**Background**

We make camera drones in small series and sell them through specialist dealers. Pilots who film indoors and close to people want a three-inch quadcopter with propeller guards. It must carry a full-size action camera and be flown through analog video goggles. Owners repair and upgrade their own craft, so dealers need common replacement parts to fit. We expect to sell 300 a year.

**Goals**

- Carry an action camera of 155 g and a six-cell battery of 180 g, 75 mm long.
- Take off at no more than 700 g, with full thrust of at least three times that day's weight.
- Hover laden for at least 4 minutes on a 1 Ah pack.
- Let the pilot set the flying camera by hand, from level to at least 25° up.
- Let an owner replace a broken arm with hand tools and no soldering.

**Constraints**

- No more than 240 mm wide and 210 mm long, antenna included.
- A 20 N push inward on the outermost point of a guard must not bring it into the blades. The nose must take 100 N from straight ahead.
- Payload mountings hold at 4 g.
- Supply: 22.2 V nominal, XT60 plug, bursts of 1,300 W.
- Interfaces: boards on a 30.5 mm square with M3; motors on four M2 screws on a 12 mm circle; M5 propeller shafts; a 19 mm flying camera with M2 side threads; a 5.8 GHz antenna on an SMA socket; an 868 MHz control link.
- Dry weather, 0 to 35 °C, some dust.
- Build cost of at most 350 euro, without battery and action camera. Processes and suppliers are open.

---

## What the payload asks of four rotors

I set a dry budget of 265 g. The parts add up to an estimated 293 g, so I size for the heavier figure: 293 + 155 + 180 = 628 g, or 6.16 N.

The action camera sits over the nose, at y = -46 mm from the middle of the motors. The battery follows close behind, with its middle at y = +17. Each front rotor then lifts 1.86 N and each rear one 1.22 N. The centre of mass is (3.72 - 2.44) × 46 / 6.16 = 9.6 mm ahead of the middle. Balancing that would take the pack 9.6 × 628 / 180 = 33 mm further back, into the antenna. The front motors work harder, which stays open below.

Other load cases are 20 N on a guard, 100 N on the nose, and 4 g on the payload: about 6 N for the camera and 7 N for the battery.

## Rotors beside the decks, payload on top

| Choice | Taken | Rejected, and why |
|---|---|---|
| Rotor place | Beside two decks, blades between deck heights | Above the decks: the blades would sweep the payload's space, and 240 mm of width makes this unnecessary |
| Guard | Open half hoops | Closed ducts: four rings 3 mm thick and 31 mm high weigh about 98 g, against an estimated 37 g for both guards. That uses 61 of the 72 g left |
| Frame | Thin decks, separate front and rear arms | One plate: a broken arm scraps the whole base |
| Laminate | Phenolic | Carbon: stiffer and better in a crash, but dearer |

A duct might save hover current, but the flight time allows 12 A and I expect 8 A.

The widest deck parts reach 21 mm from the centre line. Adding the 37.5 mm blade radius and 4 mm of air puts the motors at 62.5 mm. Front and rear axes are 92 mm apart, which leaves 4.8 mm between the 87.2 mm hoop circles.

## Arms that unscrew from the decks

Both arms are 5 mm thick and lie under the 2 mm bottom plate. The rear arm is a chevron with limbs 9.7 mm wide. The front has a crossbar and two braces, because it lifts more and meets obstacles first.

The rear arm is weakest at its outer frame screw, where 8.7 mm of width remains and the section modulus is 36 mm³. Full thrust gives 5.8 × 46 / 36 = 7 MPa. A 20 N push on the hoop, 23 mm above the arm's middle, adds 20 × 23 / 36 = 13 MPa. Doubled at the hole, the two make 40 MPa; phenolic laminate bears about 100, so the cost aim decides against carbon.

## Hoops that stay off the blades

The hoops clear the tips by 3.1 mm. Each guard has a spine, two spokes and posts under the hoops. If one spoke took the whole 20 N push, it would see 20 × 26.3 / 20.7 = 25 MPa; PA12 bears about 45. I estimate about 1.2 mm of movement in PA12. TPU would spring back from a crash, but it is more than ten times softer, so the same hoop would reach the blades.

The motor screws clamp guard, arm and motor together. Their heads bear on a four-lobed plate sunk into the guard, and end flush with the floor.

## Direct drive on a 15 × 7 mm stator

At 2,800 rpm/V the motor gives 0.0034 N·m per ampere.

| State | Torque per motor | Current |
|---|---|---|
| Front, laden hover | 0.0136 N·m | 4 A |
| 45,000 rpm cap | 0.042 N·m | 12.3 A |
| Spin-up peak | 0.055 N·m | 16 A |

The continuous rating is 0.015 N·m, so the front pair hovers with 9% in hand. That is thin for an estimate: winding heat at 35 °C, with closed guards, must be worked out before release. At the cap I expect 5.8 N per rotor, or 23.2 N in all. No reducer is needed. The back-EMF tells the controller the speed, so there is no encoder.

Two 2 × 5 × 2.5 mm bearings carry each shaft. Thrust runs through a clip and washer into the lower bearing, whose outer ring bears on a step in the base. A 20 N side hit at mid-hub bends the 1.992 mm journal at the upper bearing: 20 × 8.45 / 0.776 = 218 MPa. Hardened 42CrMo4 yields near 900 MPa, so even a threefold peak at the shaft's step leaves room for harder hits.

## A nose that holds the flying camera

The nose is sleeved over the two front standoffs, so 100 N does not rest on one screw. With the load 18 mm below the sleeves' middle, peak pressure in the sleeves is about 2.7 MPa.

Two M2 screws are the camera's pivot and clamp. Wave washers press with 60 N/mm × 0.5 mm = 30 N each. At a friction of 0.2 and a radius of 2 mm they hold 24 N·mm. The 8.5 g camera at 4 g needs 3.3 N·mm, even if its centre of mass lay 10 mm off the pivot. A saddle stops the tilt at 0° and 30°.

## Stack height, current and wiring

The speed controller and flight controller ride on grommets in the rear bay. Lower nuts, boards, upper nuts, stud ends and the strap take 2.4 + 14.4 + 2.4 + 0.8 + 1.6 = 21.6 mm. Standoffs 22 mm long leave 0.4 mm.

Full speed draws an estimated 43 to 48 A. The limit is 60 A, the plug's rating for bursts. Two parallel 1 mΩ shunts then lose 48² × 0.0005 = 1.2 W at 48 A. The speed controller relies on the propellers' wash for cooling.

Three leads from each motor run along the arm or brace under a cable tie to pads at the board's edge. An eight-wire lead joins the boards. Battery leads leave below the tail mount. The video transmitter and receiver share the front bay, and the transmitter has a finned heat sink.

## Making 300 a year

| Pieces | Material | Process and what it asks |
|---|---|---|
| Decks, arms, motor plates | Phenolic laminate | Routed; inside corners of 0.85 mm or more |
| Guards, nose, cradle, tail mount | PA12 | Powder printed, no tooling; 0.3 mm play at mating faces |
| Standoffs | Aluminium 6061-T6 | Turned and tapped |
| Motor bases | Aluminium 6061-T6 | Turned, milled |
| Bell caps | Aluminium 7075-T6 | Turned, milled |
| Magnet rings | Steel 11SMnPb30 | Turned, nickel plated |
| Shafts | Steel 42CrMo4 | Turned, hardened, ground |
| Propellers | PC | Injection moulded, bores reamed, blade backs trimmed |
| Boards | FR4 | Etched, reflowed |
| Battery pad | Rubber | Laser cut |

Stators, magnets, bearings, cameras, radios, antennas, plug, straps and fasteners are bought.

## Assembly and repair

1. Fit press nuts and stack studs to the bottom plate, then the arms and the middle and rear standoffs.
2. Slide on the nose with its camera and pin it with the front standoffs.
3. Add guards and motors. Each bell is balanced first.
4. Fit the speed controller and solder the motor leads while it lies open, then add the flight controller and radios.
5. Fit tail mount, top deck, propellers and straps.

To change the rear arm, the owner cuts two ties, removes all sixteen motor screws so that both guards come off, and then three frame screws. The motors stay on their leads. The front arm also needs the top deck, the front standoffs and the nose off. The nose's leads are nearly taut, so the camera's screws and the dipole's tie come off first.

## Check against the brief

| Target | Verdict |
|---|---|
| Payload 155 g + 180 g at 4 g | Top plate about 4 MPa under the battery, of about 100; straps to be tested. The 75 mm pack starts at y = -20.5, behind the cradle's end at -21.8 |
| Take-off mass 700 g | Estimated 628 g; to be weighed. Dry mass is 28 g over my budget |
| Thrust three times weight | 23.2 / 6.16 = 3.8 expected with all four at the cap. Held level, the rear pair gives only 5.8 × 1.22 / 1.86 = 3.8 N each, so 19.2 / 6.16 = 3.1; to be tested |
| 4 min hover | 0.8 Ah / 8 A = 6 min expected; to be tested |
| Camera tilt 25° | Met: 0 to 30° |
| Arm change without soldering | Rear met; front to be tested with camera and dipole left on their leads |
| 240 × 210 mm | Met: 212 × 186 mm |
| 20 N on guard | 1.2 mm expected in a 3.1 mm gap; to be tested |
| Guards for flying close to people | Missed: the blades are open inboard, at the hoops' ends and between the rotors |
| 100 N on nose | Sleeves at 2.7 of about 45 MPa; whole joint to be tested |
| 1,300 W bursts | 60 A × 22.2 V = 1,332 W at nominal voltage; less on a low pack, and short below 21.7 V, so its sag must be worked out. To be tested |
| Interfaces | Met as drawn: 30.5 mm M3, 12 mm M2, M5 shafts, 19 mm M2 camera, 5.8 GHz SMA, 868 MHz |
| Dry weather, 0 to 35 °C, dust | Bearings are shielded, motors and main boards are open; heat and dust to be tested |
| 350 euro | Not costed. Phenolic plates and tool-free prints serve it; all parts and the propeller moulds must be priced before release |

Weak spots still open:

- Phenolic and PA12 break in crashes that carbon and TPU survive; the buyer must be asked whether carbon is worth its price.
- The speed controller cannot bear full current for long in still air; the flight controller needs a time limit on it.
- The front motors hover only 9% below an estimated rating; their winding heat must be worked out.
- There is no fuse; one that passes 60 A bursts must be added to the red battery lead.

The worst is in the guards: the hoops are open inboard and dip below the blades at their front and rear ends and between the rotors, so the blades can cut someone the craft drifts into. Before release the guards must close these gaps at blade height. An inner half hoop would cross above the arm, so it cannot come up from below with the rest of the guard. How it is fitted and carried, and how far a push bends it toward the blades, has to be worked out, and the added mass must be checked against the 24 g that level thrust leaves at three times the weight. The model does not have this change yet: its guards still leave these gaps open.

design.py (build123d, millimetres) builds the pieces and their assembly, and ends with product, the parts list, where each made piece names the folder of its shop programs. Its other words: bodies: what moves as one, the first standing still; joins: how the copies of a body hold; joints: a tree, each at 0 in the pose drawn; holds_by: the pair that keeps a setting, or hand, or load; stops: copies that meet at the end of a range; cables: drawn only; order: each copy with the way it comes from, and how far; show: about six seconds of the product at work; in_place: wound, tied or threaded where it sits; carries: the load of its use; yearly: how many are made in a year; spec: the ratings, loads, sizes and flows of such a product; drives: what moves each axis; tools: tool points with their payload; balances: it walks, flies, swims or balances; tolerances: datums, sizes and fits that matter, by piece. Part 1 of 2:

FILE: design.py
"""Three-inch camera quadcopter with half-hoop guards. The nose points to -y; +x is the craft's left."""
from functools import cache
from math import atan2, cos, degrees, hypot, radians, sin, sqrt, tan

from build123d import *


# ---- Levels
GUARD_T, ARM_T, DECK_T, STANDOFF_L, PAD_T = 3.5, 5, 2, 22, 2
ARM_TOP = GUARD_T + ARM_T
FLOOR = ARM_TOP + DECK_T  # top of the bottom plate
CEILING = FLOOR + STANDOFF_L  # underside of the top plate
ROOF = CEILING + DECK_T

# ---- Rotors: side, end, hand (+1 is anticlockwise from above), angle of a blade
MOTOR_X, MOTOR_Y = 62.5, 46
ROTORS = {"rear right": (-1, 1, -1, 14), "front right": (-1, -1, 1, -2), "front left": (1, -1, -1, -10), "rear left": (1, 1, 1, -38)}
MOTOR_PCD = 12  # standard motor foot: four M2 on a 12 mm circle
FOOT_TURN = {-1: 14, 1: -28}  # of the front and the rear foot on the +x side, so that the leads follow the arm
M2_CLEAR, M3_CLEAR, PRESS_NUT_HOLE = 2.2, 3.2, 4.2
PRINT_PLAY, M2_PRINTED, M3_PRINTED = 0.3, 2.4, 3.4

# ---- Frame. Outlines are the +x half, as corners (x, y, radius)
POST_X, POST_NOSE, POST_MID, POST_TAIL = 16.5, -55.2, -17, 34.2
NUT_NOSE, NUT_MID, NUT_TAIL = -49, -12.2, 27.8  # press nuts on the centre line
EAR_Y = -25.8  # rear screw of the cradle
STANDOFF_D, STANDOFF_THREAD, SHORT_STANDOFF_L = 5, 8, 10  # lengths
STACK_PITCH, STACK_Y = 30.5, 7.6  # standard 30.5 mm stack, M3
SMALL_PITCH, BAY_Y, SLOT_W = 20, -33, 2.2  # standard 20 mm stack, M2
STACK_SLOTS, STACK_SLOT_L, STACK_SLOT_EYE, BAY_SLOT_L = (0.3, 20.3), 6.7, 3, 3.6
DIAMOND, DIAMOND_YS = (18, 8.4), (8, -34.8)
BOTTOM_OUTLINE = [(0, -56, 4), (12, -60, 3), (15, -64, 2), (20.5, -64, 2.5), (20.5, -49.5, 2), (16.5, -47, 2), (16.5, -23, 1.5), (20.5, -22, 2), (20.5, -1.8, 2),
                  (16.5, -1.8, 1.5), (16.5, 17.5, 1.5), (20.5, 17.5, 2), (20.5, 39, 3), (6.5, 39, 3), (0, 36, 4)]
WINDOW_X, WINDOW_Y, WINDOW_APEX = 11.5, -49.5, -41.7  # opening over the camera
TOP_OUTLINE = [(0, WINDOW_APEX, 3), (WINDOW_X, WINDOW_Y, 1.5), (WINDOW_X, -60, 2), (20.5, -60, 3), (20.5, -51, 2), (16.5, -49.8, 1.5), (16.5, -23, 1.5), (21, -22.5, 2.5),
               (21, -12.5, 2.5), (18, -11.5, 1.2), (18, 16.8, 1.2), (21, 18, 2.5), (21, 39.3, 4), (3.1, 39.3, 1), (3.1, 32, 3), (0, 32, 0)]
TOP_SLOTS, TOP_SLOT_L = (-21.2, -13, 3.8, 20.7), 17
LEAD_SLOT = (6.1, 33.5, 7.6)  # x, y, length
PAD_OUTLINE = [(0, -19.6, 0), (10, -19.6, 1.5), (10, -22.6, 1), (21, -22.6, 2.5), (21, -12.5, 2.5), (18, -11.5, 1.2), (18, 16.8, 1.2), (21, 18, 2.5), (21, 39.3, 4),
               (7.4, 39.3, 2.5), (7.4, 24.5, 2), (0, 24.5, 0)]
PAD_HOLE, BATTERY_Y = 6.4, 17  # the middle of a 75 mm pack that lies close behind the action camera
MOTOR_PAD_R, CLIP_HOLE = 10, 5
REAR_SWEEP, REAR_TIP, REAR_BACK, REAR_KNEE = 17.2, 22, 39, 22
BAR_SWEEP, BAR_FRONT, BAR_BACK, BAR_KNEE, BAR_TIP = 14.5, -60.2, -49.3, 23, -42.8
BRACE_SWEEP, BRACE_BACK, BRACE_FRONT, BRACE_KNEE, BRACE_CROTCH = 29, -7.7, -18.8, 8.3, 7.6
MOTOR_PLATE_T, LOBE_R, LOBE_WAIST = 1, 2.3, 4.2

# ---- Guards
SPINE_X, SPINE_W, SPINE_H, SPINE_EDGE = 64.4, 4.5, 5.4, 0.6  # the spokes have the spine's section
BOSS_R, COLLAR_TOP, RAMP_END, RECESS = 12, 8, 17, 2.3
HOOP_IN, HOOP_OUT, HOOP_TOP, FOLD_TOP, FOLD_X, FOLD_IN = 40.6, 43.6, 31, 19, 58.4, 61.2
END_SLOPE_X, MID_SLOPE_X = (62, 72.5), (73.5, 84.8)  # where the hoop's top climbs from the end post and from the fold
END_ARCH = [(7.3, 11), (10, 20), (17, 24.5), (30, 26.2), (45, 26.3), (61, 26), (71, 24.3), (76.5, 21), (79, 14)]  # degrees from the spoke, height
MID_ARCH = [(7.3, 11), (10, 20), (17, 24.5), (28, 26.2), (40, 26.2), (49, 25), (55, 23), (64, 18.8), (73, 12.7), (78, 5)]
GUSSET_L, GUSSET_H, POST_HALF = 10.5, 10, 5

# ---- Motor, 15 x 7 stator
FOOT_D, FOOT_T, SCALLOP_R, SCALLOP_AT = 17, 3, 3, 8.2
TUBE_D, TUBE_SHOULDER_D, TUBE_BORE, TUBE_TOP = 6.5, 7.5, 4.2, 11.8
BEARING_BORE, BEARING_D, BEARING_W, BALL_D = 2, 5, 2.5, 0.8  # standard MR52ZZ
BEARING_SEAT, JOURNAL_D = BEARING_D - 0.006, BEARING_BORE - 0.008  # the outer rings are a light press (M7); the shaft slides in the inner ones, so the bell lifts off once its clip is out
STATOR_D, STATOR_H, STATOR_Z, TEETH, TOOTH_W, YOKE_R, SHOE_R, END_TURN = 15, 7, 4.8, 9, 1.5, 4, 6.8, 1
POLES, AIR_GAP, MAGNET_W, COMB_H = 12, 0.2, 3.5, 1  # a comb on the cap's spigot spaces the magnets and stops them
RING_D, RING_BORE, RING_Z, RING_TOP = 19.4, 17.8, 4.8, 13.9
CAP_TOP, CAP_HUB_D, CAP_RIM_T, CAP_STEP, CAP_BORE, CAP_BOSS_D, CAP_BOSS_Z = 16, 10, 1, 0.4, 6, 7.8, 12.9
SPIGOT_BORE, SPIGOT_GRIP, GLUE_GAP = 16, 0.04, 0.04  # the ring is pressed on the spigot, which centres it
VENTS, VENT_IN, VENT_OUT, SPOKE_W, VENT_R = 6, 5.2, 7.9, 1.3, 0.8
SHAFT_END, SHAFT_TOP, SHAFT_SHOULDER_D, COLLAR_D, COLLAR_Z = -1.6, 27.8, 2.8, 7, 12.2
SEAT_GRIP, LEAD_IN = 0.035, 0.2  # the cap holds the shaft against the drag of the propeller's lock nut
PROP_THREAD, PROP_PITCH, PROP_THREAD_L, SHAFT_HOLLOW, SHAFT_HOLLOW_L = 5, 0.8, 7, 2.5, 4  # standard M5 propeller shaft
PILOT_D = PROP_THREAD - 0.01  # ground with the journal; it centres the propeller
SHIM_T, CLIP_T, CLIP_GROOVE_D, CLIP_GROOVE_W = 0.3, 0.4, 1.5, 0.45  # DIN 6799 1.5; the clip's play in its groove is the bell's end play

# ---- Propeller, standard 3 inch with a reamed 5 mm bore. Stations: radius, leading edge y, trailing edge y, their heights, thickness, camber
PROP_D, HUB_D, HUB_H, HUB_BORE, HUB_DRAFT, BLADES, TRAILING_EDGE, TIP_CORNERS = 75, 10.6, 6, 5, 0.6, 3, 0.4, (1.5, 3)
BLADE = [(3, 3.7, -3.7, 4.5, 1.3, 3.4, 0), (6, 3.9, -3.9, 4.8, 1.1, 2.4, 0.2), (9, 4.9, -4.8, 5.1, 0.8, 1.7, 0.4), (13, 5.9, -5.9, 5.3, 0.6, 1.4, 0.6), (19, 6.3, -6.5, 5.2, 0.6, 1.2, 0.6),
         (26, 5.8, -6.1, 4.9, 0.8, 1.0, 0.5), (33, 4.9, -5.2, 4.4, 1.2, 0.9, 0.4), (38.5, 4.0, -4.3, 3.9, 1.5, 0.8, 0.3)]

# ---- Nose, camera and cradle
NOSE_X, NOSE_CORNER, NOSE_TIP, SKID_KNEE, SKID_END = 20, -75, -82, -65.5, -42.5
NOSE_BACK, NOSE_LIP, HORN_TOP, HORN_TIP, CRADLE_TIP = -64.3, 9, 36.8, -76.3, -67.6
SLEEVE_BORE, SLEEVE_R, HEAD_SINK_D, HEAD_SINK = STANDOFF_D + PRINT_PLAY, 4.3, 6, 1.8
DIPOLE_Y, DIPOLE_Z, DIPOLE_SPAN, DIPOLE_HUB = -70.2, 6.6, 149, 2.4
SKID_TIE_Y, SKID_TIE_X, SKID_TIE_HOLE = -65.5, 4.4, 1.8
SADDLE_FOOT = -75  # on solid skid, ahead of the dipole's slot
PIVOT_Y, PIVOT_Z, TILT, TILT_MAX, CHEEK_SEAT = -60.8, 26, 10, 30, 12.5
CAMERA_W, CAMERA_FRONT, CAMERA_BACK, LOCK_RING_D, LENS_D, LENS_FRONT = 19, -2, 7.5, 13.5, 17, -18.5  # standard 19 mm camera, M12 lens
WAVE_T = 0.5  # a wave washer under each pivot screw keeps the friction
SEAT_WINDOW = 3.6  # opens each pivot screw's counterbore into the standoff's bore behind it, so that no wall between them is under 1
CRADLE_SLOPE, CRADLE_AT_POST, CRADLE_SEAT, CRADLE_LIP, CRADLE_BACK, CRADLE_HALF, CRADLE_EDGE = 10, 40.2, 36, 42, -26.3, 21, 0.5

# ---- Tail
MAST_Y, MAST_Z, MAST_TILT, TAIL_WALL, TAIL_LOW, TAIL_HALF = 45.5, 26, 28, 3, 16.5, 10.5
SMA_D, SMA_SCREWS, SMA_FLANGE_T, SMA_NUT_AT = 6.35, 12.2, 2, 4.5  # standard SMA 1/4-36, two-hole flange
PLUG_AT, PLUG_WAY, PLUG_L, PLUG_PINS = (7.5, 44.5, 61.5), (0.2, -0.56, 0.8), 16, 7.2  # standard XT60
PLUG_PIN_D, CUP_L, PLUG_SLEEVE_L, BATTERY_WIRE = 3.5, 4, 7, 3.2  # a sleeve is shrunk over each solder cup

# ---- Boards, about the middle of the stack
BOARD_T, BOARD_HOLE, BOARD_R, GROMMET_D, GROMMET_FOOT, GROMMET_END = 1.6, 4, 3, 6, 2.1, 3.5
GROMMET_H = GROMMET_FOOT + BOARD_T + GROMMET_END
M3_NUT_H, STUD_L, STUD_END = 2.4, 25, 5.5  # each stud is locked to the bottom plate between two nuts, and the boards slide onto it one after the other
STACK_LOW = FLOOR + M3_NUT_H
STACK_TOP = STACK_LOW + 2 * GROMMET_H
ESC_Z, FC_Z = STACK_LOW + GROMMET_FOOT, STACK_TOP - GROMMET_FOOT - BOARD_T
ESC_HALF, FC_HALF, TAB_HALF, TAB_END = 18.5, 18.5, 10, 30
PHASE_X, PHASE_YS = 17, (2, 6, 10)
BATTERY_PAD, BATTERY_LAND, BATTERY_HOLE, CAP_Y, CAP_LEGS, CAP_HOLE = (7.5, 26.2), (3.8, 6), 2.8, 24, 5, 1  # the bare lands of both poles lie clear of the capacitor's can
SOCKET_Y, WIRE_PAD_Y, WIRE_PAD_PITCH = -15.4, -16.8, 2
WIRE_PADS = ["VTX 9V", "VTX GND", "VTX VIDEO", "VTX AUDIO", "CAM VIDEO", "CAM GND", "CAM 5V", "RX 5V", "RX GND", "RX TX", "RX RX"]
HARNESS, HARNESS_LOOP = ["VBAT", "GND", "GND", "CURRENT", "M1", "M2", "M3", "M4"], 10.5  # pins 1 to 8, alike on both boards

# ---- Radios, side by side in the front bay
TAPE_T, VTX_SIZE, VTX_AT, RX_SIZE, RX_AT = 1, (20, 14, 3.5), (-6, -34.4), (18, 11, 3.5), (11, -36.5)
SINK_H, SINK_BASE, SINK_FINS, SINK_FIN = 6, 1.2, 6, 0.7  # 17 cm2: the transmitter's 2.4 W warm it by 35 K in flight; until the craft is armed it sends 25 mW and takes 1 W

# ---- Ties, straps and wires
TIE_W, TIE_T, TIE_HEAD, MOTOR_WIRE, TIE_X, SLEEVE_X, SLEEVE_L = 2.5, 0.9, (4.6, 4.4, 3.2), 1.3, 27, 50.5, 8
STRAP_W, STRAP_T, BUCKLE_WIRE = 20, 1.6, 2.2
SEAM, STITCH_IN = 0.4, 1.8
TUCK_AT, TUCK_WAY, TUCK_L, TUCK_R = (-22, 53.3), 219, 17, 1.1  # the camera strap's slack lies folded under its flap
STRAP_Z = CEILING - STRAP_T / 2
FRONT_STRAP_Y, FRONT_STRAP_LEAN, FRONT_EYES = -39.3, 8, ((12.5, 77.5), (24, 75.5))
REAR_STRAP_Y, REAR_STRAP_SKEW, REAR_FLAP_SKEW, REAR_EYES = 3.5, -9, -16, ((42, 43), (41, 36.5))

UP, DOWN = (Align.CENTER, Align.CENTER, Align.MIN), (Align.CENTER, Align.CENTER, Align.MAX)
SIDES = (-1, 1)
STACK_HOLES = [(a * STACK_PITCH / 2, b * STACK_PITCH / 2) for b in SIDES for a in SIDES]
POSTS = [(a * POST_X, y) for y in (POST_NOSE, POST_MID, POST_TAIL) for a in SIDES]


# ---- Sketch helpers
def polar(r, angle):
    return r * cos(radians(angle)), r * sin(radians(angle))


def rounded(corners):
    """A face through corners (x, y) or (x, y, radius)."""
    face = Face(Wire.make_polygon([c[:2] for c in corners]))
    face = face if face.normal_at().Z > 0 else -face
    for x, y, r in (c for c in corners if len(c) > 2 and c[2]):
        face = face.fillet_2d(r, [face.vertices().sort_by_distance((x, y, 0))[0]])
    return face


def symmetric(half):
    """A face from the corners of its +x half; a point on the centre line without a radius lies on a straight edge."""
    half = [c for c in half if c[0] or c[2]]
    return rounded(half + [(-x, y, r) for x, y, r in reversed(half) if x])


def corners_near(sketch, points, reach):
    return [v for v in sketch.vertices() if any(abs(hypot(v.X - x, v.Y - y) - reach) < 0.01 for x, y in points)]


def turned(profile):
    """A solid of revolution about z from corners (radius, z)."""
    return Solid.revolve(Plane.XZ * rounded(profile), 360, Axis.Z)


def prism(corners, plane, low, high):
    """The outline drawn on a plane, from low to high along its normal."""
    return Solid.extrude(plane.offset(low) * rounded(corners), plane.z_dir * (high - low))


def foot_holes(side, end):
    return [(side * (MOTOR_X + x), end * MOTOR_Y + y) for x, y in (polar(MOTOR_PCD / 2, FOOT_TURN[end] + 90 * k) for k in range(4))]


def along(x0, y0, sweep, x):
    return y0 + (x - x0) * tan(radians(sweep))


# ---- Carbon plates
@cache
def arm_outline(end):
    """The rear chevron (end 1), or the front crossbar with its braces (end -1)."""
    pads = [(a * MOTOR_X, end * MOTOR_Y) for a in SIDES]
    if end > 0:
        half = [(0, REAR_TIP, 6), (MOTOR_X, along(0, REAR_TIP, REAR_SWEEP, MOTOR_X), 0), (MOTOR_X, along(REAR_KNEE, REAR_BACK, REAR_SWEEP, MOTOR_X), 0), (REAR_KNEE, REAR_BACK, 10),
                *BOTTOM_OUTLINE[-2:]]
    else:
        half = [*BOTTOM_OUTLINE[:1], (13, BAR_FRONT, 6), (BAR_KNEE + 2, BAR_FRONT, 10), (MOTOR_X, along(BAR_KNEE + 2, BAR_FRONT, BAR_SWEEP, MOTOR_X), 0),
                (MOTOR_X, along(BRACE_KNEE, BRACE_BACK, -BRACE_SWEEP, MOTOR_X), 0), (BRACE_KNEE, BRACE_BACK, 5), (0, BRACE_BACK, 0)]
        rise, fall = tan(radians(BAR_SWEEP)), tan(radians(BRACE_SWEEP))
        apex = (BRACE_FRONT - BAR_BACK + BRACE_CROTCH * fall + BAR_KNEE * rise) / (rise + fall)
        window = [(0, BAR_TIP, 6), (BAR_KNEE, BAR_BACK, 10), (apex, along(BAR_KNEE, BAR_BACK, BAR_SWEEP, apex), 1.1), (BRACE_CROTCH, BRACE_FRONT, 5), (0, BRACE_FRONT, 0)]
    with BuildSketch() as outline:
        add(symmetric(half))
        with Locations(*pads):
            Circle(MOTOR_PAD_R)
        fillet([v for v in corners_near(outline, pads, MOTOR_PAD_R) if abs(v.X) < MOTOR_X], 4)
        if end < 0:
            add(symmetric(window), mode=Mode.SUBTRACT)
    return outline.sketch


def arm(end, rows, centres):
    with BuildPart() as part:
        extrude(arm_outline(end), ARM_T)
        with Locations(*[(a * POST_X, y) for a in SIDES for y in rows], *[(0, y) for y in centres]):
            Hole(M3_CLEAR / 2)
        with Locations(*foot_holes(1, end), *foot_holes(-1, end)):
            Hole(M2_CLEAR / 2)
        with Locations(*[(a * MOTOR_X, end * MOTOR_Y) for a in SIDES]):
            Hole(CLIP_HOLE / 2)
    return part.part


def make_front_arm():
    return arm(-1, (POST_NOSE, POST_MID), (NUT_NOSE, NUT_MID))


def make_rear_arm():
    return arm(1, (POST_TAIL,), (NUT_TAIL,))


def make_bottom_plate():
    with BuildPart() as part:
        with BuildSketch():
            add(symmetric(BOTTOM_OUTLINE))
            for y in DIAMOND_YS:
                add(symmetric([(0, y - DIAMOND[1] / 2, 1), (DIAMOND[0] / 2, y, 0.85), (0, y + DIAMOND[1] / 2, 1)]), mode=Mode.SUBTRACT)
            for x in (a * SMALL_PITCH / 2 for a in SIDES):
                for y in STACK_SLOTS:
                    with Locations((x, y)):
                        Circle(STACK_SLOT_EYE / 2, mode=Mode.SUBTRACT)
                    with Locations((x, y + SLOT_W / 2 - (STACK_SLOT_L + SLOT_W / 2) / 2)):
                        SlotOverall(STACK_SLOT_L + SLOT_W / 2, SLOT_W, rotation=90, mode=Mode.SUBTRACT)
                with Locations(*[(x, BAY_Y + b * SMALL_PITCH / 2) for b in SIDES]):
                    SlotOverall(BAY_SLOT_L, SLOT_W, rotation=90, mode=Mode.SUBTRACT)
        extrude(amount=DECK_T)
        with Locations(*POSTS, (0, EAR_Y), *[(x, STACK_Y + y) for x, y in STACK_HOLES]):
            Hole(M3_CLEAR / 2)
        with Locations((0, NUT_NOSE), (0, NUT_MID), (0, NUT_TAIL)):
            Hole(PRESS_NUT_HOLE / 2)
    return part.part


def make_top_plate():
    with BuildPart() as part:
        with BuildSketch():
            add(symmetric(TOP_OUTLINE))
            with Locations(*[(0, y) for y in TOP_SLOTS]):
                SlotOverall(TOP_SLOT_L, SLOT_W, mode=Mode.SUBTRACT)
            with Locations(*[(a * LEAD_SLOT[0], LEAD_SLOT[1]) for a in SIDES]):
                SlotOverall(LEAD_SLOT[2], SLOT_W, rotation=90, mode=Mode.SUBTRACT)
        extrude(amount=DECK_T)
        with Locations(*POSTS, (0, EAR_Y), (0, NUT_TAIL)):
            Hole(M3_CLEAR / 2)
    return part.part


def make_battery_pad():
    with BuildPart() as part:
        with BuildSketch():
            add(symmetric(PAD_OUTLINE))
            with Locations(*[(0, y) for y in TOP_SLOTS[1:]]):
                SlotOverall(TOP_SLOT_L, SLOT_W, mode=Mode.SUBTRACT)
            with Locations(*POSTS[2:]):
                Circle(PAD_HOLE / 2, mode=Mode.SUBTRACT)
        extrude(amount=PAD_T)
    return part.part


def star(more=0):
    """The four-lobed outline of a motor plate, grown by more."""
    with BuildSketch() as outline:
        Circle(LOBE_WAIST + more)
        with PolarLocations(MOTOR_PCD / 2, 4):
            Circle(LOBE_R + more)
        fillet(corners_near(outline, [(0, 0)], LOBE_WAIST + more), 1.6 - more)
    return outline.sketch


def make_motor_plate():
    with BuildPart() as part:
        extrude(star(), MOTOR_PLATE_T)
        with PolarLocations(MOTOR_PCD / 2, 4):
            Hole(M2_CLEAR / 2)
    return part.part


def standoff(length):
    r, thread = STANDOFF_D / 2, min(STANDOFF_THREAD, length / 2)
    with BuildPart() as part:
        add(turned([(1.25, 0), (r - 0.2, 0), (r, 0.2), (r, length - 0.2), (r - 0.2, length), (1.25, length)]))
        with Locations((0, 0, 0), (0, 0, length - thread)):
            Cylinder(1.5, thread, align=UP, mode=Mode.SUBTRACT)  # M3
    return part.part


def make_standoff():
    return standoff(STANDOFF_L)


def make_short_standoff():
    return standoff(SHORT_STANDOFF_L)


# ---- Printed pieces
def arch(points, sign):
    """The opening under a quarter of the hoop, with walls that point at the rotor's axis."""
    faces = []
    for reach in (25, 50):
        plane = Plane((*polar(reach, sign * 45), 0), x_dir=(*polar(1, sign * 135), 0), z_dir=(*polar(sign, sign * 45), 0))
        curve = [(reach * tan(radians(a - 45)), z) for a, z in points]
        feet = Wire.make_polygon([curve[-1], (curve[-1][0], -1), (curve[0][0], -1), curve[0]], close=False)
        faces.append(plane * Wire([Edge.make_spline(curve), *feet.edges()]))
    return Solid.make_loft(faces, ruled=True)


def gusset(x, y, heading):
    """A hollow-curved rib that leans on the post at x, y and runs out toward heading; it is as wide as the flare under it."""
    with BuildSketch() as side:
        with BuildLine():
            Polyline((GUSSET_L, SPINE_H), (GUSSET_L, 1), (-2, 1), (-2, SPINE_H + GUSSET_H), (0, SPINE_H + GUSSET_H))
            ThreePointArc((0, SPINE_H + GUSSET_H), (0.38 * GUSSET_L, SPINE_H + 0.38 * GUSSET_H), (GUSSET_L, SPINE_H))
        make_face()
    plane = Plane((x, y, 0), x_dir=(*polar(1, heading), 0), z_dir=(*polar(1, heading - 90), 0))
    return Solid.extrude(plane.offset(-2 * POST_HALF) * side.face(), plane.z_dir * 4 * POST_HALF)


@cache
def guard_half():
    """The rear half of the left guard, without its motor seat."""
    centre, inner, outer, half = Pos(MOTOR_X, MOTOR_Y), SPINE_X - SPINE_W / 2, SPINE_X + SPINE_W / 2, SPINE_W / 2
    with BuildPart() as hoop:
        section = rounded([(HOOP_IN, 0), (HOOP_OUT, 0), (HOOP_OUT, HOOP_TOP, 1), (HOOP_IN, HOOP_TOP, 1)])
        add(Solid.revolve(Rot(0, 0, -90) * (Plane.XZ * section), 185, Axis.Z))
        add(prism([(-10, 0), (inner - MOTOR_X, 0), (inner - MOTOR_X, 50), (-10, 50)], Plane.XY, 0, HOOP_TOP), mode=Mode.SUBTRACT)
        add([arch(END_ARCH, 1), arch(MID_ARCH, -1)], mode=Mode.SUBTRACT)
        for (low, high), y0, y1 in ((END_SLOPE_X, -50, 0), (MID_SLOPE_X, 0, 50)):
            over = (high - low) / (HOOP_TOP - FOLD_TOP)
            add(prism([(-5, FOLD_TOP), (low - MOTOR_X, FOLD_TOP, 4), (high + over - MOTOR_X, HOOP_TOP + 1), (-5, HOOP_TOP + 1)], Plane.XZ, y0, y1), mode=Mode.SUBTRACT)
    gap, fold, end = MOTOR_Y - HOOP_OUT, MOTOR_Y - HOOP_IN, MOTOR_Y + HOOP_IN
    with BuildSketch() as plan:
        add(rounded([(inner, 0), (outer, 0), (outer, fold - 1), (outer + 2, fold - 1), (outer + 2, fold + 0.5), (outer, fold + 3, 3), (outer, end - 5, 4), (outer + 4, end - 1), (outer + 4, end + 0.5),
                     (outer, end + 1.5), (inner, end + 1.5)]))
        with Locations(centre):
            Circle(BOSS_R)
            add(rounded([(0, -half), (HOOP_IN - 5.5, -half, 4), (HOOP_IN - 1.5, -POST_HALF, 1.5), (HOOP_IN + 1, -POST_HALF), (HOOP_IN + 1, POST_HALF), (HOOP_IN - 1.5, POST_HALF, 1.5), (HOOP_IN - 5.5, half, 4), (0, half)]))
        fillet([v for v in corners_near(plan, [(MOTOR_X, MOTOR_Y)], BOSS_R) if v.X > MOTOR_X - 1], 3)
    flare = Solid.extrude(plan.face(), (0, 0, HOOP_TOP))
    with BuildPart() as part:
        extrude(plan.sketch, SPINE_H)
        chamfer([e for e in part.edges().group_by(Axis.Z)[-1] if e.length > 0.1 and fold - 1 < e.center().Y < end - 1.1 and e.center().X < MOTOR_X + HOOP_IN + 0.9], SPINE_EDGE)
        add(centre * hoop.part)
        add(prism([(FOLD_X, 0), (FOLD_IN, 0), (FOLD_IN, gap, 1), (MOTOR_X, gap), (MOTOR_X, fold), (FOLD_X, fold, 3.8)], Plane.XY, 0, FOLD_TOP))
        add(prism([(FOLD_IN - 1, 0), (inner + 1, 0), (inner + 1, gap + 1), (FOLD_IN - 1, gap + 1)], Plane.XY, 0, SPINE_H))
        add([flare & gusset(*post) for post in ((MOTOR_X + HOOP_IN + 0.3, MOTOR_Y, 180), (SPINE_X, end + 0.3, -90), (SPINE_X, fold - 0.3, 90))])
    return part.part


def collar(end):
    """The rim that cups the end of an arm, with its ramps down to spine and spoke."""
    flat = SPINE_W / 2 - SPINE_EDGE
    with BuildPart() as part:
        with Locations((MOTOR_X, end * MOTOR_Y, GUARD_T)):
            Cone(BOSS_R, BOSS_R - 0.6, COLLAR_TOP - GUARD_T, align=UP)
        for x, heading in ((SPINE_X, 90), (SPINE_X, -90), (MOTOR_X, 0)):
            plane = Plane((x, end * MOTOR_Y, 0), x_dir=(*polar(1, heading), 0), z_dir=(*polar(1, heading - 90), 0))
            add(prism([(MOTOR_PAD_R - 2, SPINE_H), (RAMP_END, SPINE_H), (BOSS_R - 1.2, COLLAR_TOP), (MOTOR_PAD_R - 2, COLLAR_TOP)], plane, -flat, flat))
    return part.part


@cache
def make_left_guard():
    with BuildPart() as part:
        add([guard_half(), guard_half().mirror(Plane.XZ)])
        for end in SIDES:
            add(collar(end))
            seat = Face(arm_outline(end).face().outer_wire().offset_2d(PRINT_PLAY))
            add(Pos(0, 0, GUARD_T) * Solid.extrude(seat, (0, 0, ARM_T)), mode=Mode.SUBTRACT)
            extrude(Pos(MOTOR_X, end * MOTOR_Y) * Rot(0, 0, FOOT_TURN[end]) * star(PRINT_PLAY), RECESS, mode=Mode.SUBTRACT)
            with Locations(*foot_holes(1, end)):
                Hole(M2_PRINTED / 2)
    return part.part


def make_right_guard():
    with BuildPart() as part:
        add(mirror(make_left_guard(), Plane.YZ, mode=Mode.PRIVATE))
    return part.part


def make_nose():
    """Skid, cheeks and horns in one print; it slides on from the front, and two standoffs pin it."""
    front = [(0, NOSE_TIP, 0.5), (NOSE_X, NOSE_CORNER, 0.5)]
    back, slot_low, slot_top = POST_NOSE + SLEEVE_R, DIPOLE_Z - DIPOLE_HUB / 2, DIPOLE_Z + DIPOLE_HUB / 2
    stop = lambda z: (PIVOT_Y + CAMERA_FRONT / cos(radians(TILT_MAX)) - (PIVOT_Z - z) * tan(radians(TILT_MAX)), z)
    with BuildPart() as saddle:
        add(prism([(SKID_TIE_Y - 2.3, NOSE_LIP - 1), (SKID_TIE_Y - 2.3, PIVOT_Z - 11), stop(PIVOT_Z - 9), stop(PIVOT_Z - 4.5), (PIVOT_Y - 8.4, PIVOT_Z - 4.5), (SADDLE_FOOT, NOSE_LIP - 1)], Plane.YZ, -5.6, 5.6))
        with Locations((0, PIVOT_Y, PIVOT_Z)):
            Cylinder(LOCK_RING_D / 2, 30, rotation=(90, 0, 0), mode=Mode.SUBTRACT)
    with BuildPart() as part:
        extrude(symmetric([*front, (NOSE_X, back, 3.5), (0, back, 0)]), HORN_TOP)
        # Seen from the side: room for arm and plate, the dipole's slot, the step under top plate and cradle, the horns
        add(prism([(0, -1), (NOSE_BACK, -1), (NOSE_BACK, FLOOR), (0, FLOOR)], Plane.YZ, -30, 30), mode=Mode.SUBTRACT)
        add(prism([(0, slot_low), (DIPOLE_Y - DIPOLE_HUB / 2, slot_low), (DIPOLE_Y - DIPOLE_HUB / 2, slot_top), (0, slot_top)], Plane.YZ, -30, 30), mode=Mode.SUBTRACT)
        add(prism([(0, CEILING), (-60.3, CEILING), (-60.3, ROOF), (CRADLE_TIP - PRINT_PLAY, ROOF), (HORN_TIP, HORN_TOP - 0.2), (HORN_TIP, 20), (NOSE_TIP, NOSE_LIP + 0.5), (NOSE_TIP, 45), (0, 45)], Plane.YZ, -30, 30), mode=Mode.SUBTRACT)
        # The camera's bay, and its mouth that flares to the front
        extrude(Plane.XZ.offset(-back - 1) * symmetric([(0, NOSE_LIP, 0), (WINDOW_X, NOSE_LIP, 3), (WINDOW_X, 45, 0), (0, 45, 0)]), 40, mode=Mode.SUBTRACT)
        mouth = lambda y, low, mid, top: Plane.XZ.offset(-y) * symmetric([(0, NOSE_LIP, 0), (low, NOSE_LIP, 2), (mid, 21, 0), (top, 40, 0), (0, 40, 0)])
        loft([mouth(NOSE_BACK - 1, 10.5, 11.3, 11.3), mouth(NOSE_TIP, 12.5, 17.5, 15)], ruled=True, mode=Mode.SUBTRACT)
        for a in SIDES:  # facets under the horns
            facet = Plane((a * (NOSE_X - 0.9), HORN_TIP, HORN_TOP), z_dir=(a * 0.6, -0.79, -0.1))
            with BuildSketch(facet):
                Rectangle(44, 44)
            extrude(amount=6, mode=Mode.SUBTRACT)
        extrude(symmetric([*front, (NOSE_X, SKID_KNEE, 2), (0, SKID_END, 4.5)]), GUARD_T)
        add(saddle.part)  # under the lens, it ends the camera's tilt both ways
        for a in SIDES:
            with Locations(Plane((a * CAMERA_W / 2, PIVOT_Y, PIVOT_Z), z_dir=(a, 0, 0))):
                Cone(2.8, 4.8, WINDOW_X - CAMERA_W / 2, align=UP)
                Cylinder(M2_PRINTED / 2, NOSE_X, align=UP, mode=Mode.SUBTRACT)
                with Locations((0, 0, CHEEK_SEAT - CAMERA_W / 2)):
                    Cylinder(2.6, NOSE_X, align=UP, mode=Mode.SUBTRACT)
        with Locations(*[(x, y, FLOOR) for x, y in POSTS[:2]]):
            Cylinder(SLEEVE_BORE / 2, STANDOFF_L, align=UP, mode=Mode.SUBTRACT)
        with Locations(*[Plane((x, PIVOT_Y, PIVOT_Z), z_dir=(0, 1, 0)) for x, _ in POSTS[:2]]):
            Cylinder(SEAT_WINDOW / 2, POST_NOSE - PIVOT_Y, align=UP, mode=Mode.SUBTRACT)
        with Locations((0, NUT_NOSE)):
            Hole(M3_PRINTED / 2)
            Cylinder(HEAD_SINK_D / 2, HEAD_SINK, align=UP, mode=Mode.SUBTRACT)
        with Locations(*[(a * (SKID_TIE_X + (SKID_TIE_HOLE - TIE_T) / 2), SKID_TIE_Y) for a in SIDES]):
            Box(SKID_TIE_HOLE, TIE_W + 0.1, NOSE_LIP + 1, align=UP, mode=Mode.SUBTRACT)
            Cylinder(TIE_W / 2 + 0.7, TIE_T + 0.1, align=UP, mode=Mode.SUBTRACT)
        with Locations((0, SKID_TIE_Y)):
            Box(2 * SKID_TIE_X, TIE_W + 0.1, TIE_T + 0.1, align=UP, mode=Mode.SUBTRACT)
    return part.part


def make_cradle():
    """The seat of the action camera, 10 degrees up, with a lip behind it; z = 0 lies on the top plate."""
    seat = lambda y: (y, along(POST_NOSE, CRADLE_AT_POST, -CRADLE_SLOPE, y) - ROOF)
    lip = CRADLE_LIP - ROOF
    with BuildPart() as part:
        extrude(symmetric([(0, WINDOW_APEX, 3), (WINDOW_X, WINDOW_Y, 1), (WINDOW_X + 0.5, CRADLE_TIP, 0.8), (CRADLE_HALF, -64.4, 2), (CRADLE_HALF, -42.5, 3), (POST_X, -39.5, 1.5),
                           (POST_X, CRADLE_BACK, 3), (0, CRADLE_BACK, 0)]), lip + 1)
        add(prism([(CRADLE_TIP - 1, 0.6), seat(-60.5), (*seat(-34), 1), (-32, lip, 0.8), (-30, lip, 0.8), (CRADLE_BACK + 0.5, 2.5), (-20, 2.5), (-20, 20), (CRADLE_TIP - 1, 20)], Plane.YZ, -30, 30), mode=Mode.SUBTRACT)
        walls = [e for f in part.faces() if abs(f.normal_at().Z) < 0.01 for e in f.edges()]
        fillet([e for e in walls if walls.count(e) == 1 and e.center().Z > 0.1], CRADLE_EDGE)
        with Locations((0, EAR_Y)):
            Cylinder(4, 3, align=UP)
        with Locations(*POSTS[:2], (0, EAR_Y)):
            Hole(M3_PRINTED / 2)
            with Locations((0, 0, CRADLE_SEAT - ROOF)):
                Cylinder(HEAD_SINK_D / 2, lip, align=UP, mode=Mode.SUBTRACT)
    return part.part


MAST = Plane((0, MAST_Y, MAST_Z), x_dir=(1, 0, 0), z_dir=(0, *polar(1, MAST_TILT)))  # outer face of the tail mount; its z runs up the antenna


def make_tail_mount():
    face = lambda z, sunk=0: (MAST_Y - (z - MAST_Z) * tan(radians(MAST_TILT)) - sunk / cos(radians(MAST_TILT)), z)
    front, outer = POST_TAIL - 1, POST_X + SLEEVE_R - 0.5
    with BuildPart() as part:
        add(prism([(front, TAIL_LOW), (face(21.5)[0] - 2, TAIL_LOW), face(21.5), face(CEILING), (front, CEILING)], Plane.YZ, -outer, outer))
        extrude(symmetric([(0, front, 0), (outer, front, 0), (outer, POST_TAIL + 3.5, 2), (TAIL_HALF, face(21.5)[0] + 0.3, 0), (0, face(21.5)[0] + 0.3, 0)]), CEILING, mode=Mode.INTERSECT)
        add(prism([(front - 1, TAIL_LOW - 1), (face(22, TAIL_WALL)[0], TAIL_LOW - 1), face(22, TAIL_WALL), face(CEILING + 1, TAIL_WALL), (front - 1, CEILING + 1)], Plane.YZ, -TAIL_HALF, TAIL_HALF), mode=Mode.SUBTRACT)
        with Locations(*[(x, y, FLOOR) for x, y in POSTS[4:]]):
            Cylinder(SLEEVE_R, STANDOFF_L, align=UP)
            Cylinder(SLEEVE_BORE / 2, STANDOFF_L, align=UP, mode=Mode.SUBTRACT)
        with Locations(MAST):
            Cylinder((SMA_D + PRINT_PLAY) / 2, 2 * TAIL_WALL + 1, mode=Mode.SUBTRACT)
            with GridLocations(SMA_SCREWS, 0, 2, 1):
                Cylinder(M2_PRINTED / 2, 2 * TAIL_WALL + 1, mode=Mode.SUBTRACT)
    return part.part


# ---- Motor
BASE_PROFILE = [(FOOT_D / 2, 0), (FOOT_D / 2, FOOT_T), (TUBE_SHOULDER_D / 2, FOOT_T), (TUBE_SHOULDER_D / 2, STATOR_Z), (TUBE_D / 2 - GLUE_GAP / 2, STATOR_Z),
                (TUBE_D / 2 - GLUE_GAP / 2, TUBE_TOP - 0.2), (TUBE_D / 2 - GLUE_GAP / 2 - 0.2, TUBE_TOP)]
SEAT_LEAD = 0.15


def foot_outline():
    with BuildSketch() as outline:
        Circle(FOOT_D / 2)
        with PolarLocations(SCALLOP_AT, 4, start_angle=45):
            Circle(SCALLOP_R, mode=Mode.SUBTRACT)
    return outline.sketch


def make_motor_base():
    r, core = BEARING_SEAT / 2, TUBE_BORE / 2
    with BuildPart() as part:
        add(turned([*BASE_PROFILE, (r + SEAT_LEAD, TUBE_TOP), (r, TUBE_TOP - SEAT_LEAD), (r, TUBE_TOP - BEARING_W), (core, TUBE_TOP - BEARING_W), (core, BEARING_W), (r, BEARING_W), (r, SEAT_LEAD), (r + SEAT_LEAD, 0)]))
        extrude(foot_outline(), TUBE_TOP, mode=Mode.INTERSECT)
        with PolarLocations(MOTOR_PCD / 2, 4):
            Hole(1)  # M2
    return part.part


def stator_outline():
    with BuildSketch() as outline:
        Circle(STATOR_D / 2)
        Circle(SHOE_R, mode=Mode.SUBTRACT)
        with PolarLocations(SHOE_R, TEETH, start_angle=180 / TEETH):
            Rectangle(3, 1, mode=Mode.SUBTRACT)
        with PolarLocations((YOKE_R + SHOE_R) / 2, TEETH):
            Rectangle(SHOE_R - YOKE_R + 0.6, TOOTH_W)
        Circle(YOKE_R)
        Circle(TUBE_D / 2, mode=Mode.SUBTRACT)
    return outline.sketch


def make_stator():
    with BuildPart() as part:
        extrude(stator_outline(), STATOR_H)
    return part.part


def make_winding():
    """Nine coils, and the ring of links and star point under them."""
    turn = lambda r, w: Plane.YZ.offset(r) * Pos(0, STATOR_H / 2) * RectangleRounded(w, STATOR_H + 2 * END_TURN, 1.1, mode=Mode.PRIVATE).face()
    with BuildSketch():
        faces = [turn(YOKE_R + 0.1, 2.7), turn(SHOE_R - 0.4, 4.2)]
    with BuildPart() as coil:
        loft(faces, ruled=True)
        Box(2 * SHOE_R, TOOTH_W, STATOR_H, align=UP, mode=Mode.SUBTRACT)
    with BuildPart() as part:
        add(turned([(YOKE_R, -END_TURN - 0.2), (YOKE_R + 1.6, -END_TURN - 0.2), (YOKE_R + 1.6, -0.5), (YOKE_R, -0.5)]))
        with PolarLocations(0, TEETH):
            add(coil.part)
    return part.part


def make_magnet():
    with BuildPart() as part:
        with BuildSketch():
            Circle(RING_BORE / 2 - GLUE_GAP / 2)
            Circle(STATOR_D / 2 + AIR_GAP, mode=Mode.SUBTRACT)
            Rectangle(RING_D, MAGNET_W, align=(Align.MIN, Align.CENTER), mode=Mode.INTERSECT)
        extrude(amount=STATOR_H)
    return part.part


def make_magnet_ring():
    with BuildPart() as part:
        add(turned([(RING_BORE / 2, RING_Z), (RING_D / 2 - 0.2, RING_Z), (RING_D / 2, RING_Z + 0.2), (RING_D / 2, RING_TOP), (RING_BORE / 2, RING_TOP)]))
    return part.part


CAP_PROFILE = [(CAP_HUB_D / 2, CAP_TOP), (CAP_HUB_D / 2, CAP_TOP - CAP_STEP), (RING_D / 2 - 0.8, RING_TOP + CAP_RIM_T), (RING_D / 2, RING_TOP + 0.4), (RING_D / 2, RING_TOP)]
SPIGOT_D, SPIGOT_END, COMB_SLOT = RING_BORE + SPIGOT_GRIP, STATOR_Z + STATOR_H - COMB_H, MAGNET_W + GLUE_GAP


def vent_outline():
    with BuildSketch() as outline:
        Circle(VENT_OUT)
        Circle(VENT_IN, mode=Mode.SUBTRACT)
        with PolarLocations((VENT_IN + VENT_OUT) / 2, VENTS):
            Rectangle(VENT_OUT, SPOKE_W, mode=Mode.SUBTRACT)
        fillet(outline.vertices(), VENT_R)
    return outline.sketch


def make_bell_cap():
    with BuildPart() as part:
        add(turned([(CAP_BORE / 2, CAP_TOP), *CAP_PROFILE, (SPIGOT_D / 2, RING_TOP), (SPIGOT_D / 2, SPIGOT_END + LEAD_IN), (SPIGOT_D / 2 - LEAD_IN, SPIGOT_END), (SPIGOT_BORE / 2, SPIGOT_END),
                    (SPIGOT_BORE / 2, RING_TOP), (CAP_BOSS_D / 2, RING_TOP), (CAP_BOSS_D / 2, CAP_BOSS_Z), (CAP_BORE / 2 + LEAD_IN, CAP_BOSS_Z), (CAP_BORE / 2, CAP_BOSS_Z + LEAD_IN)]))
        extrude(vent_outline(), CAP_TOP, mode=Mode.SUBTRACT)
        with Locations((0, 0, SPIGOT_END)), PolarLocations(SPIGOT_BORE / 2, POLES):
            Box(3, COMB_SLOT, COMB_H, align=UP, mode=Mode.SUBTRACT)
    return part.part


SEAT_D, SEAT_TOP, PILOT_TOP, GROOVE_TOP = CAP_BORE + SEAT_GRIP, CAP_TOP - 0.1, SHAFT_TOP - PROP_THREAD_L, -SHIM_T


def make_shaft():
    r, low = JOURNAL_D / 2, GROOVE_TOP - CLIP_GROOVE_W
    with BuildPart() as part:
        add(turned([(0, SHAFT_END), (r - LEAD_IN, SHAFT_END), (r, SHAFT_END + LEAD_IN), (r, low), (CLIP_GROOVE_D / 2, low), (CLIP_GROOVE_D / 2, GROOVE_TOP), (r, GROOVE_TOP), (r, TUBE_TOP),
                    (SHAFT_SHOULDER_D / 2, TUBE_TOP), (SHAFT_SHOULDER_D / 2, COLLAR_Z), (COLLAR_D / 2, COLLAR_Z), (COLLAR_D / 2, CAP_BOSS_Z), (SEAT_D / 2, CAP_BOSS_Z), (SEAT_D / 2, SEAT_TOP - LEAD_IN),
                    (SEAT_D / 2 - LEAD_IN, SEAT_TOP), (PILOT_D / 2, SEAT_TOP), (PILOT_D / 2, PILOT_TOP), (PROP_THREAD / 2, PILOT_TOP), (PROP_THREAD / 2, SHAFT_TOP - 0.5), (PROP_THREAD / 2 - 0.5, SHAFT_TOP),
                    (SHAFT_HOLLOW / 2, SHAFT_TOP), (SHAFT_HOLLOW / 2, SHAFT_TOP - SHAFT_HOLLOW_L), (0, SHAFT_TOP - SHAFT_HOLLOW_L - 0.45)]))
    return part.part


def ring(outer, bore, height):
    with BuildPart() as part:
        Cylinder(outer / 2, height, align=UP)
        Hole(bore / 2)
    return part.part


def ball_row(play=0):
    return Pos(0, 0, BEARING_W / 2) * Solid.make_torus((BEARING_D + BEARING_BORE) / 4, BALL_D / 2 + play)


def make_bearing_outer_ring():
    """With its shields and raceway."""
    with BuildPart() as part:
        add(ring(BEARING_D, 3, BEARING_W))
        add(ball_row(0.02), mode=Mode.SUBTRACT)
    return part.part


def make_bearing_inner_ring():
    with BuildPart() as part:
        add(ring(2.9, BEARING_BORE, BEARING_W))
        add(ball_row())  # the balls, which locate it in the outer ring, as one bead
    return part.part


def make_clip():
    with BuildPart() as part:
        add(ring(4, CLIP_GROOVE_D, CLIP_T))
        add(prism([(0, -0.64), (2.5, -0.64), (2.5, 0.64), (0, 0.64)], Plane.XY, 0, CLIP_T), mode=Mode.SUBTRACT)
    return part.part


# ---- Propeller
def mean_line(station, u):
    """The point of a station's mean line at u, from 0 on the leading edge to 1 on the trailing edge."""
    r, lead, trail, lead_z, trail_z, _, camber = station
    return Vector(r, lead + (trail - lead) * u, lead_z + (trail_z - lead_z) * u + 4 * camber * u * (1 - u))


def blade_depth(station, u):
    """The NACA four-digit thickness, measured upright: a round nose, and a thin land at the tail."""
    _, lead, trail, lead_z, trail_z, thick, _ = station
    return 10 * thick * hypot(1, (lead_z - trail_z) / (lead - trail)) * (0.2969 * sqrt(u) - 0.126 * u - 0.3516 * u ** 2 + 0.2843 * u ** 3 - 0.1036 * u ** 4) + TRAILING_EDGE * u ** 2


def blade_section(station, stock=None):
    """An aerofoil, from the tail along the face, round the nose and over the back. stock(station, u) is what the back carries until it is finished."""
    steps = [k / 6 for k in range(-6, 7)]
    lift = lambda s: blade_depth(station, s * s) / 2 + (stock(station, s * s) if stock else 0) if s > 0 else -blade_depth(station, s * s) / 2
    points = [mean_line(station, s * s) + Vector(0, 0, lift(s)) for s in steps]
    return Face(Wire([Edge.make_spline(points, parameters=steps), Edge.make_line(points[-1], points[0])]))

@cache
def unbored_propeller(stock=None):
    """The blades swell toward the root, where each pulls 180 N at 45,000 rpm on 16 mm2; the peak stress is 29 MPa, half of what PC bears."""
    tip, lead, trail = BLADE[-1][:3]
    with BuildSketch() as plan:
        add(rounded([(0, trail - 10), (tip, trail - 0.1), (tip, lead + 0.1), (0, lead + 10)]))
        add(Rot(0, 0, 180) * Circle(PROP_D / 2, mode=Mode.PRIVATE), mode=Mode.INTERSECT)
        for side, radius in zip((0, -1), TIP_CORNERS):
            fillet(ShapeList(corners_near(plan, [(0, 0)], PROP_D / 2)).sort_by(Axis.Y)[side], radius)
    with BuildPart() as blade:
        loft([blade_section(s, stock) for s in BLADE])
        extrude(plan.sketch, 2 * HUB_H, both=True, mode=Mode.INTERSECT)
    with BuildPart() as part:
        Cone(HUB_D / 2, HUB_D / 2 - HUB_H * tan(radians(HUB_DRAFT)), HUB_H, rotation=(0, 0, 60), align=UP)
        with PolarLocations(0, BLADES):
            add(blade.part)
    return part.part


def hub_bore(d, top):
    return turned([(0, 0), (HUB_BORE / 2 + 0.3, 0), (d / 2, (HUB_BORE - d) / 2 + 0.3), (d / 2, top), (0, top)])


@cache
def make_propeller_ccw():
    with BuildPart() as part:
        add(unbored_propeller())
        add(hub_bore(HUB_BORE, HUB_H), mode=Mode.SUBTRACT)
    return part.part


def make_propeller_cw():
    with BuildPart() as part:
        add(mirror(make_propeller_ccw(), Plane.XZ, mode=Mode.PRIVATE))
    return part.part


# ---- Boards
def board(half):
    with BuildPart() as part:
        extrude(symmetric(half), BOARD_T)
        with Locations(*STACK_HOLES):
            Hole(BOARD_HOLE / 2)
    return part.part


def make_speed_controller():
    with BuildPart() as part:
        add(board([(0, -ESC_HALF, 0), (ESC_HALF, -ESC_HALF, BOARD_R), (ESC_HALF, ESC_HALF, BOARD_R), (TAB_HALF, ESC_HALF, 1), (TAB_HALF, TAB_END, 1.5), (0, TAB_END, 0)]))
        with Locations(*[(a * CAP_LEGS / 2, CAP_Y) for a in SIDES]):
            Hole(CAP_HOLE / 2)
        with Locations(*[(a * BATTERY_PAD[0], BATTERY_PAD[1]) for a in SIDES]):
            Hole(BATTERY_HOLE / 2)  # the end of a lead is hooked through its pad
    return part.part


def make_flight_controller():
    return board([(0, -FC_HALF, 0), (FC_HALF, -FC_HALF, BOARD_R), (FC_HALF, FC_HALF, BOARD_R), (0, FC_HALF, 0)])


# ---- Bought parts
def make_grommet():
    r, neck = GROMMET_D / 2, BOARD_HOLE / 2
    with BuildPart() as part:
        add(turned([(1.5, 0), (r, 0, 0.6), (r, GROMMET_FOOT), (neck, GROMMET_FOOT), (neck, GROMMET_FOOT + BOARD_T), (r, GROMMET_FOOT + BOARD_T), (r, GROMMET_H, 0.6), (1.5, GROMMET_H)]))
    return part.part


def make_capacitor():
    with BuildPart() as part:
        add(turned([(0, 0), (5, 0, 0.5), (5, 1.5), (4.6, 2), (5, 2.5), (5, 12.5, 0.6), (0, 12.5)]))
        with GridLocations(CAP_LEGS, 0, 2, 1):
            Cylinder(0.3, BOARD_T + 0.8, align=DOWN)
    return part.part


def make_socket():
    with BuildPart() as part:
        Box(10, 4.3, 2.9, align=UP)
        with Locations((0, -0.9, 1.45)):
            Box(8.6, 2.5, 1.9, mode=Mode.SUBTRACT)
    return part.part


def make_harness_plug():
    with BuildPart() as part:
        with Locations((0, -0.9, 1.45)):
            Box(8.66, 2.5, 1.9)
        with Locations((0, -2.9, 1.45)):
            Box(9.6, 1.5, 2.5)
    return part.part


def block(length, width, height, edge=0):
    with BuildPart() as part:
        Box(length, width, height, align=UP)
        if edge:
            fillet(part.edges().filter_by(Axis.X), edge)
    return part.part


def make_heat_sink():
    length, width, _ = VTX_SIZE
    with BuildPart() as part:
        Box(length, width, SINK_BASE, align=UP)
        with GridLocations(0, (width - SINK_FIN) / (SINK_FINS - 1), 1, SINK_FINS):
            Box(length, SINK_FIN, SINK_H, align=UP)
    return part.part


def make_stud():
    with BuildPart() as part:
        Cylinder(1.5, STUD_L, align=DOWN)  # M3
        chamfer(part.edges().filter_by(GeomType.CIRCLE), 0.35)
    return part.part


def screw(d, length, head, key):
    """head: corners (radius, z) of the head, from its bearing face up."""
    tip, top = 0.12 * d, head[-1][1]
    with BuildPart() as part:
        add(turned([(0, -length), (d / 2 - tip, -length), (d / 2, tip - length), (d / 2, 0), *head, (0, top)]))
        with BuildSketch(Plane.XY.offset(top)):
            if key:
                RegularPolygon(key / 2, 6, major_radius=False)
            else:
                Rectangle(d, 0.25 * d)
                Rectangle(0.25 * d, d)
        extrude(amount=-0.6 * top, mode=Mode.SUBTRACT)
    return part.part


@cache
def button_m3(length):
    return screw(3, length, [(2.85, 0), (2.85, 0.25), (2.3, 1.15, 2), (1.3, 1.65)], 2)


def nut(flats, low, high, bore, *rounds):
    with BuildPart() as part:
        with BuildSketch(Plane.XY.offset(low)):
            RegularPolygon(flats / 2, 6, major_radius=False)
        extrude(amount=high - low)
        add(turned([(0, low), (flats / 2, low), (0.6 * flats, low + 0.06 * flats), (0.6 * flats, high - 0.06 * flats), (flats / 2, high), (0, high)]), mode=Mode.INTERSECT)
        for profile in rounds:
            add(turned(profile))
        Hole(bore / 2)
    return part.part


def make_press_nut():
    with BuildPart() as part:
        add(turned([(1.5, -0.9), (PRESS_NUT_HOLE / 2, -0.9), (PRESS_NUT_HOLE / 2, 0), (3.15, 0), (3.15, 1.5), (1.5, 1.5)]))
    return part.part


def make_camera():
    """About its pivot; it looks along -y."""
    with BuildPart() as part:
        with BuildSketch(Plane.XZ.offset(-CAMERA_BACK + 1.6)):
            RectangleRounded(CAMERA_W, CAMERA_W, 2)
        extrude(amount=CAMERA_BACK - CAMERA_FRONT - 1.6)
        with BuildSketch(Plane.XZ.offset(-CAMERA_BACK)):
            RectangleRounded(CAMERA_W - 1, CAMERA_W - 1, 1)  # the open sensor board
        extrude(amount=1.6)
        with BuildSketch(Plane.XZ.offset(-CAMERA_FRONT)):
            Circle(LOCK_RING_D / 2)
        extrude(amount=3.5)
        with BuildSketch(Plane.XZ.offset(-CAMERA_FRONT)):
            with GridLocations(CAMERA_W - 4.4, CAMERA_W - 4.4, 2, 2):
                Circle(1.4)
        extrude(amount=0.8)
        with BuildSketch(Plane.XZ.offset(-CAMERA_FRONT)):
            Circle(6)  # M12 x 0.5
        extrude(amount=3.5, mode=Mode.SUBTRACT)
        for a in SIDES:
            with Locations(Plane((a * CAMERA_W / 2, 0, 0), z_dir=(a, 0, 0))):
                Cylinder(1, 4, align=DOWN, mode=Mode.SUBTRACT)  # M2
    return part.part


def make_lens():
    """Along z from the camera's holder: fluted lock ring, M12 barrel, head."""
    end = CAMERA_FRONT - 3.5 - LENS_FRONT
    with BuildPart() as part:
        add(turned([(0, -3), (6, -3), (6, 0), (LOCK_RING_D / 2, 0), (LOCK_RING_D / 2, 3.2), (6, 3.2), (6, end - 4.6), (LENS_D / 2, end - 4.2), (LENS_D / 2, end, 0.4), (6.8, end), (6.8, end - 0.4), (7.2, end - 0.4), (7.2, end - 1), (0, end - 1)]))
        with PolarLocations(LOCK_RING_D / 2, 28, start_angle=180 / 28):
            Box(0.6, 0.6, 3.2, align=UP, mode=Mode.SUBTRACT)
    return part.part


def make_lens_glass():
    with BuildPart() as part:
        with BuildSketch(Plane.XZ):
            with BuildLine():
                Polyline((0, 2.2), (0, 0), (7.2, 0), (7.2, 0.6), (6.8, 0.6))
                TangentArc((0, 2.2), (6.8, 0.6), tangent=(1, 0))
            make_face()
        revolve(axis=Axis.Z)
    return part.part


def make_dipole():
    """Its hub fills the nose's slot from the slot's end back to the tie, and its stem lies between the tie's legs."""
    tip, behind = DIPOLE_SPAN / 2, (Align.CENTER, Align.MIN, Align.CENTER)
    with BuildPart() as part:
        with Locations(Plane.YZ):
            add(turned([(0, -tip), (1.15, -tip, 1), (1.15, 11.5 - tip), (0.85, 12 - tip), (0.85, tip - 12), (1.15, tip - 11.5), (1.15, tip, 1), (0, tip)]))
        with Locations((0, -DIPOLE_HUB / 2)):
            Box(16, SKID_TIE_Y - TIE_W / 2 - DIPOLE_Y + DIPOLE_HUB / 2, DIPOLE_HUB, align=behind)
        Box(2 * SKID_TIE_X - TIE_T, 7, DIPOLE_HUB, align=behind)
    return part.part


def make_sma_socket():
    """Its flange lies behind the tail mount's wall; z = 0 is the wall's outer face."""
    with BuildPart() as part:
        with BuildSketch(Plane.XY.offset(-TAIL_WALL)):
            SlotOverall(17, 5.8)
            with GridLocations(SMA_SCREWS, 0, 2, 1):
                Circle(1, mode=Mode.SUBTRACT)  # M2
        extrude(amount=-SMA_FLANGE_T)
        add(turned([(0, -TAIL_WALL - 4.6), (1.8, -TAIL_WALL - 4.6), (1.8, -TAIL_WALL), (SMA_D / 2, -TAIL_WALL), (SMA_D / 2, SMA_NUT_AT + 4), (0, SMA_NUT_AT + 4)]))
    return part.part


def make_antenna_nut():
    with BuildPart() as part:
        add(nut(8, 0, 6.5, SMA_D, [(0, -2), (3.8, -2), (3.8, 0), (0, 0)]))
        with Locations((0, 0, 4)):
            Cylinder(SMA_D / 2 + 0.1, 2.5, align=UP)
    return part.part


def make_antenna():
    """Sleeved stem and four-lobed radome of two dished shells, along z from the top of the nut."""
    valley, lobe_at, lobe_r, seam, waist, dish = 9, 8.5, 3.8, 31.2, 4.8, 22
    hollow_r = ((valley - lobe_at) ** 2 + lobe_at ** 2 - lobe_r ** 2) / (2 * (lobe_r + lobe_at - valley))
    lobe = Vector(lobe_at, lobe_at)
    meet = lobe + (Vector(valley + hollow_r, 0) - lobe).normalized() * lobe_r
    quarter = [Edge.make_three_point_arc((meet.X, -meet.Y), (valley, 0), meet), Edge.make_three_point_arc(meet, lobe + Vector(*polar(lobe_r, 45)), (meet.Y, meet.X))]
    section = Wire([e.rotate(Axis.Z, 90 * k) for k in range(4) for e in quarter])
    with BuildPart() as shell:
        extrude(Face(section), dish, dir=(0, 0, 1))
        with Locations((0, 0, waist + dish)):
            Sphere(dish, mode=Mode.SUBTRACT)
        fillet([e for e in shell.faces().filter_by(GeomType.SPHERE)[0].edges() if hypot(e.center().X, e.center().Y) > valley - 1], 2.2)
        chamfer(shell.edges().group_by(Axis.Z)[0], SEAM / 2)
    with BuildPart() as part:
        add([Pos(0, 0, seam) * Rot(turn, 0, 0) * shell.part for turn in (0, 180)])
        add(turned([(0, 0), (3.2, 0), (3.2, 10), (2.7, 13), (2.7, 17), (2.2, 17), (2.2, 18), (2.7, 18), (4.2, seam - waist + 1), (0, seam - waist + 1)]))
        add(prism([(0, 20), (1.2, 25.5), (-1.2, 25.5)], Plane.XZ, -5, 5), mode=Mode.SUBTRACT)
    return part.part


def make_battery_plug():
    """z = 0 is its mouth."""
    shape = lambda less: rounded([(7.8 - less, -4.1 + less, 0.5), (7.8 - less, 4.1 - less, 0.5), (-5.2 + less / 2, 4.1 - less), (-7.8 + less, 1.5 - less / 2), (-7.8 + less, -1.5 + less / 2), (-5.2 + less / 2, -4.1 + less)])
    with BuildPart() as part:
        extrude(shape(0), -PLUG_L)
        extrude(shape(0.8), -8, mode=Mode.SUBTRACT)
        with GridLocations(PLUG_PINS, 0, 2, 1):
            Hole(PLUG_PIN_D / 2)
        with Locations(*[(0.8, a * 4.1, 3.6 - PLUG_L) for a in SIDES]):
            Box(9, 1.2, 4.4, mode=Mode.SUBTRACT)  # finger grips
    return part.part


def make_plug_pin():
    """A split pin, with a solder cup behind the housing."""
    r, cup = PLUG_PIN_D / 2, -PLUG_L - CUP_L
    with BuildPart() as part:
        add(turned([(0, -PLUG_L - 0.5), (1.3, -PLUG_L - 0.5), (1.3, cup), (r, cup), (r, -1, 0.6), (0.8, -1), (0.8, -6), (0, -6)]))
        with PolarLocations(0, 2, angular_range=180), Locations((0, 0, -1)):
            Box(4, 0.35, 4.5, align=DOWN, mode=Mode.SUBTRACT)
    return part.part
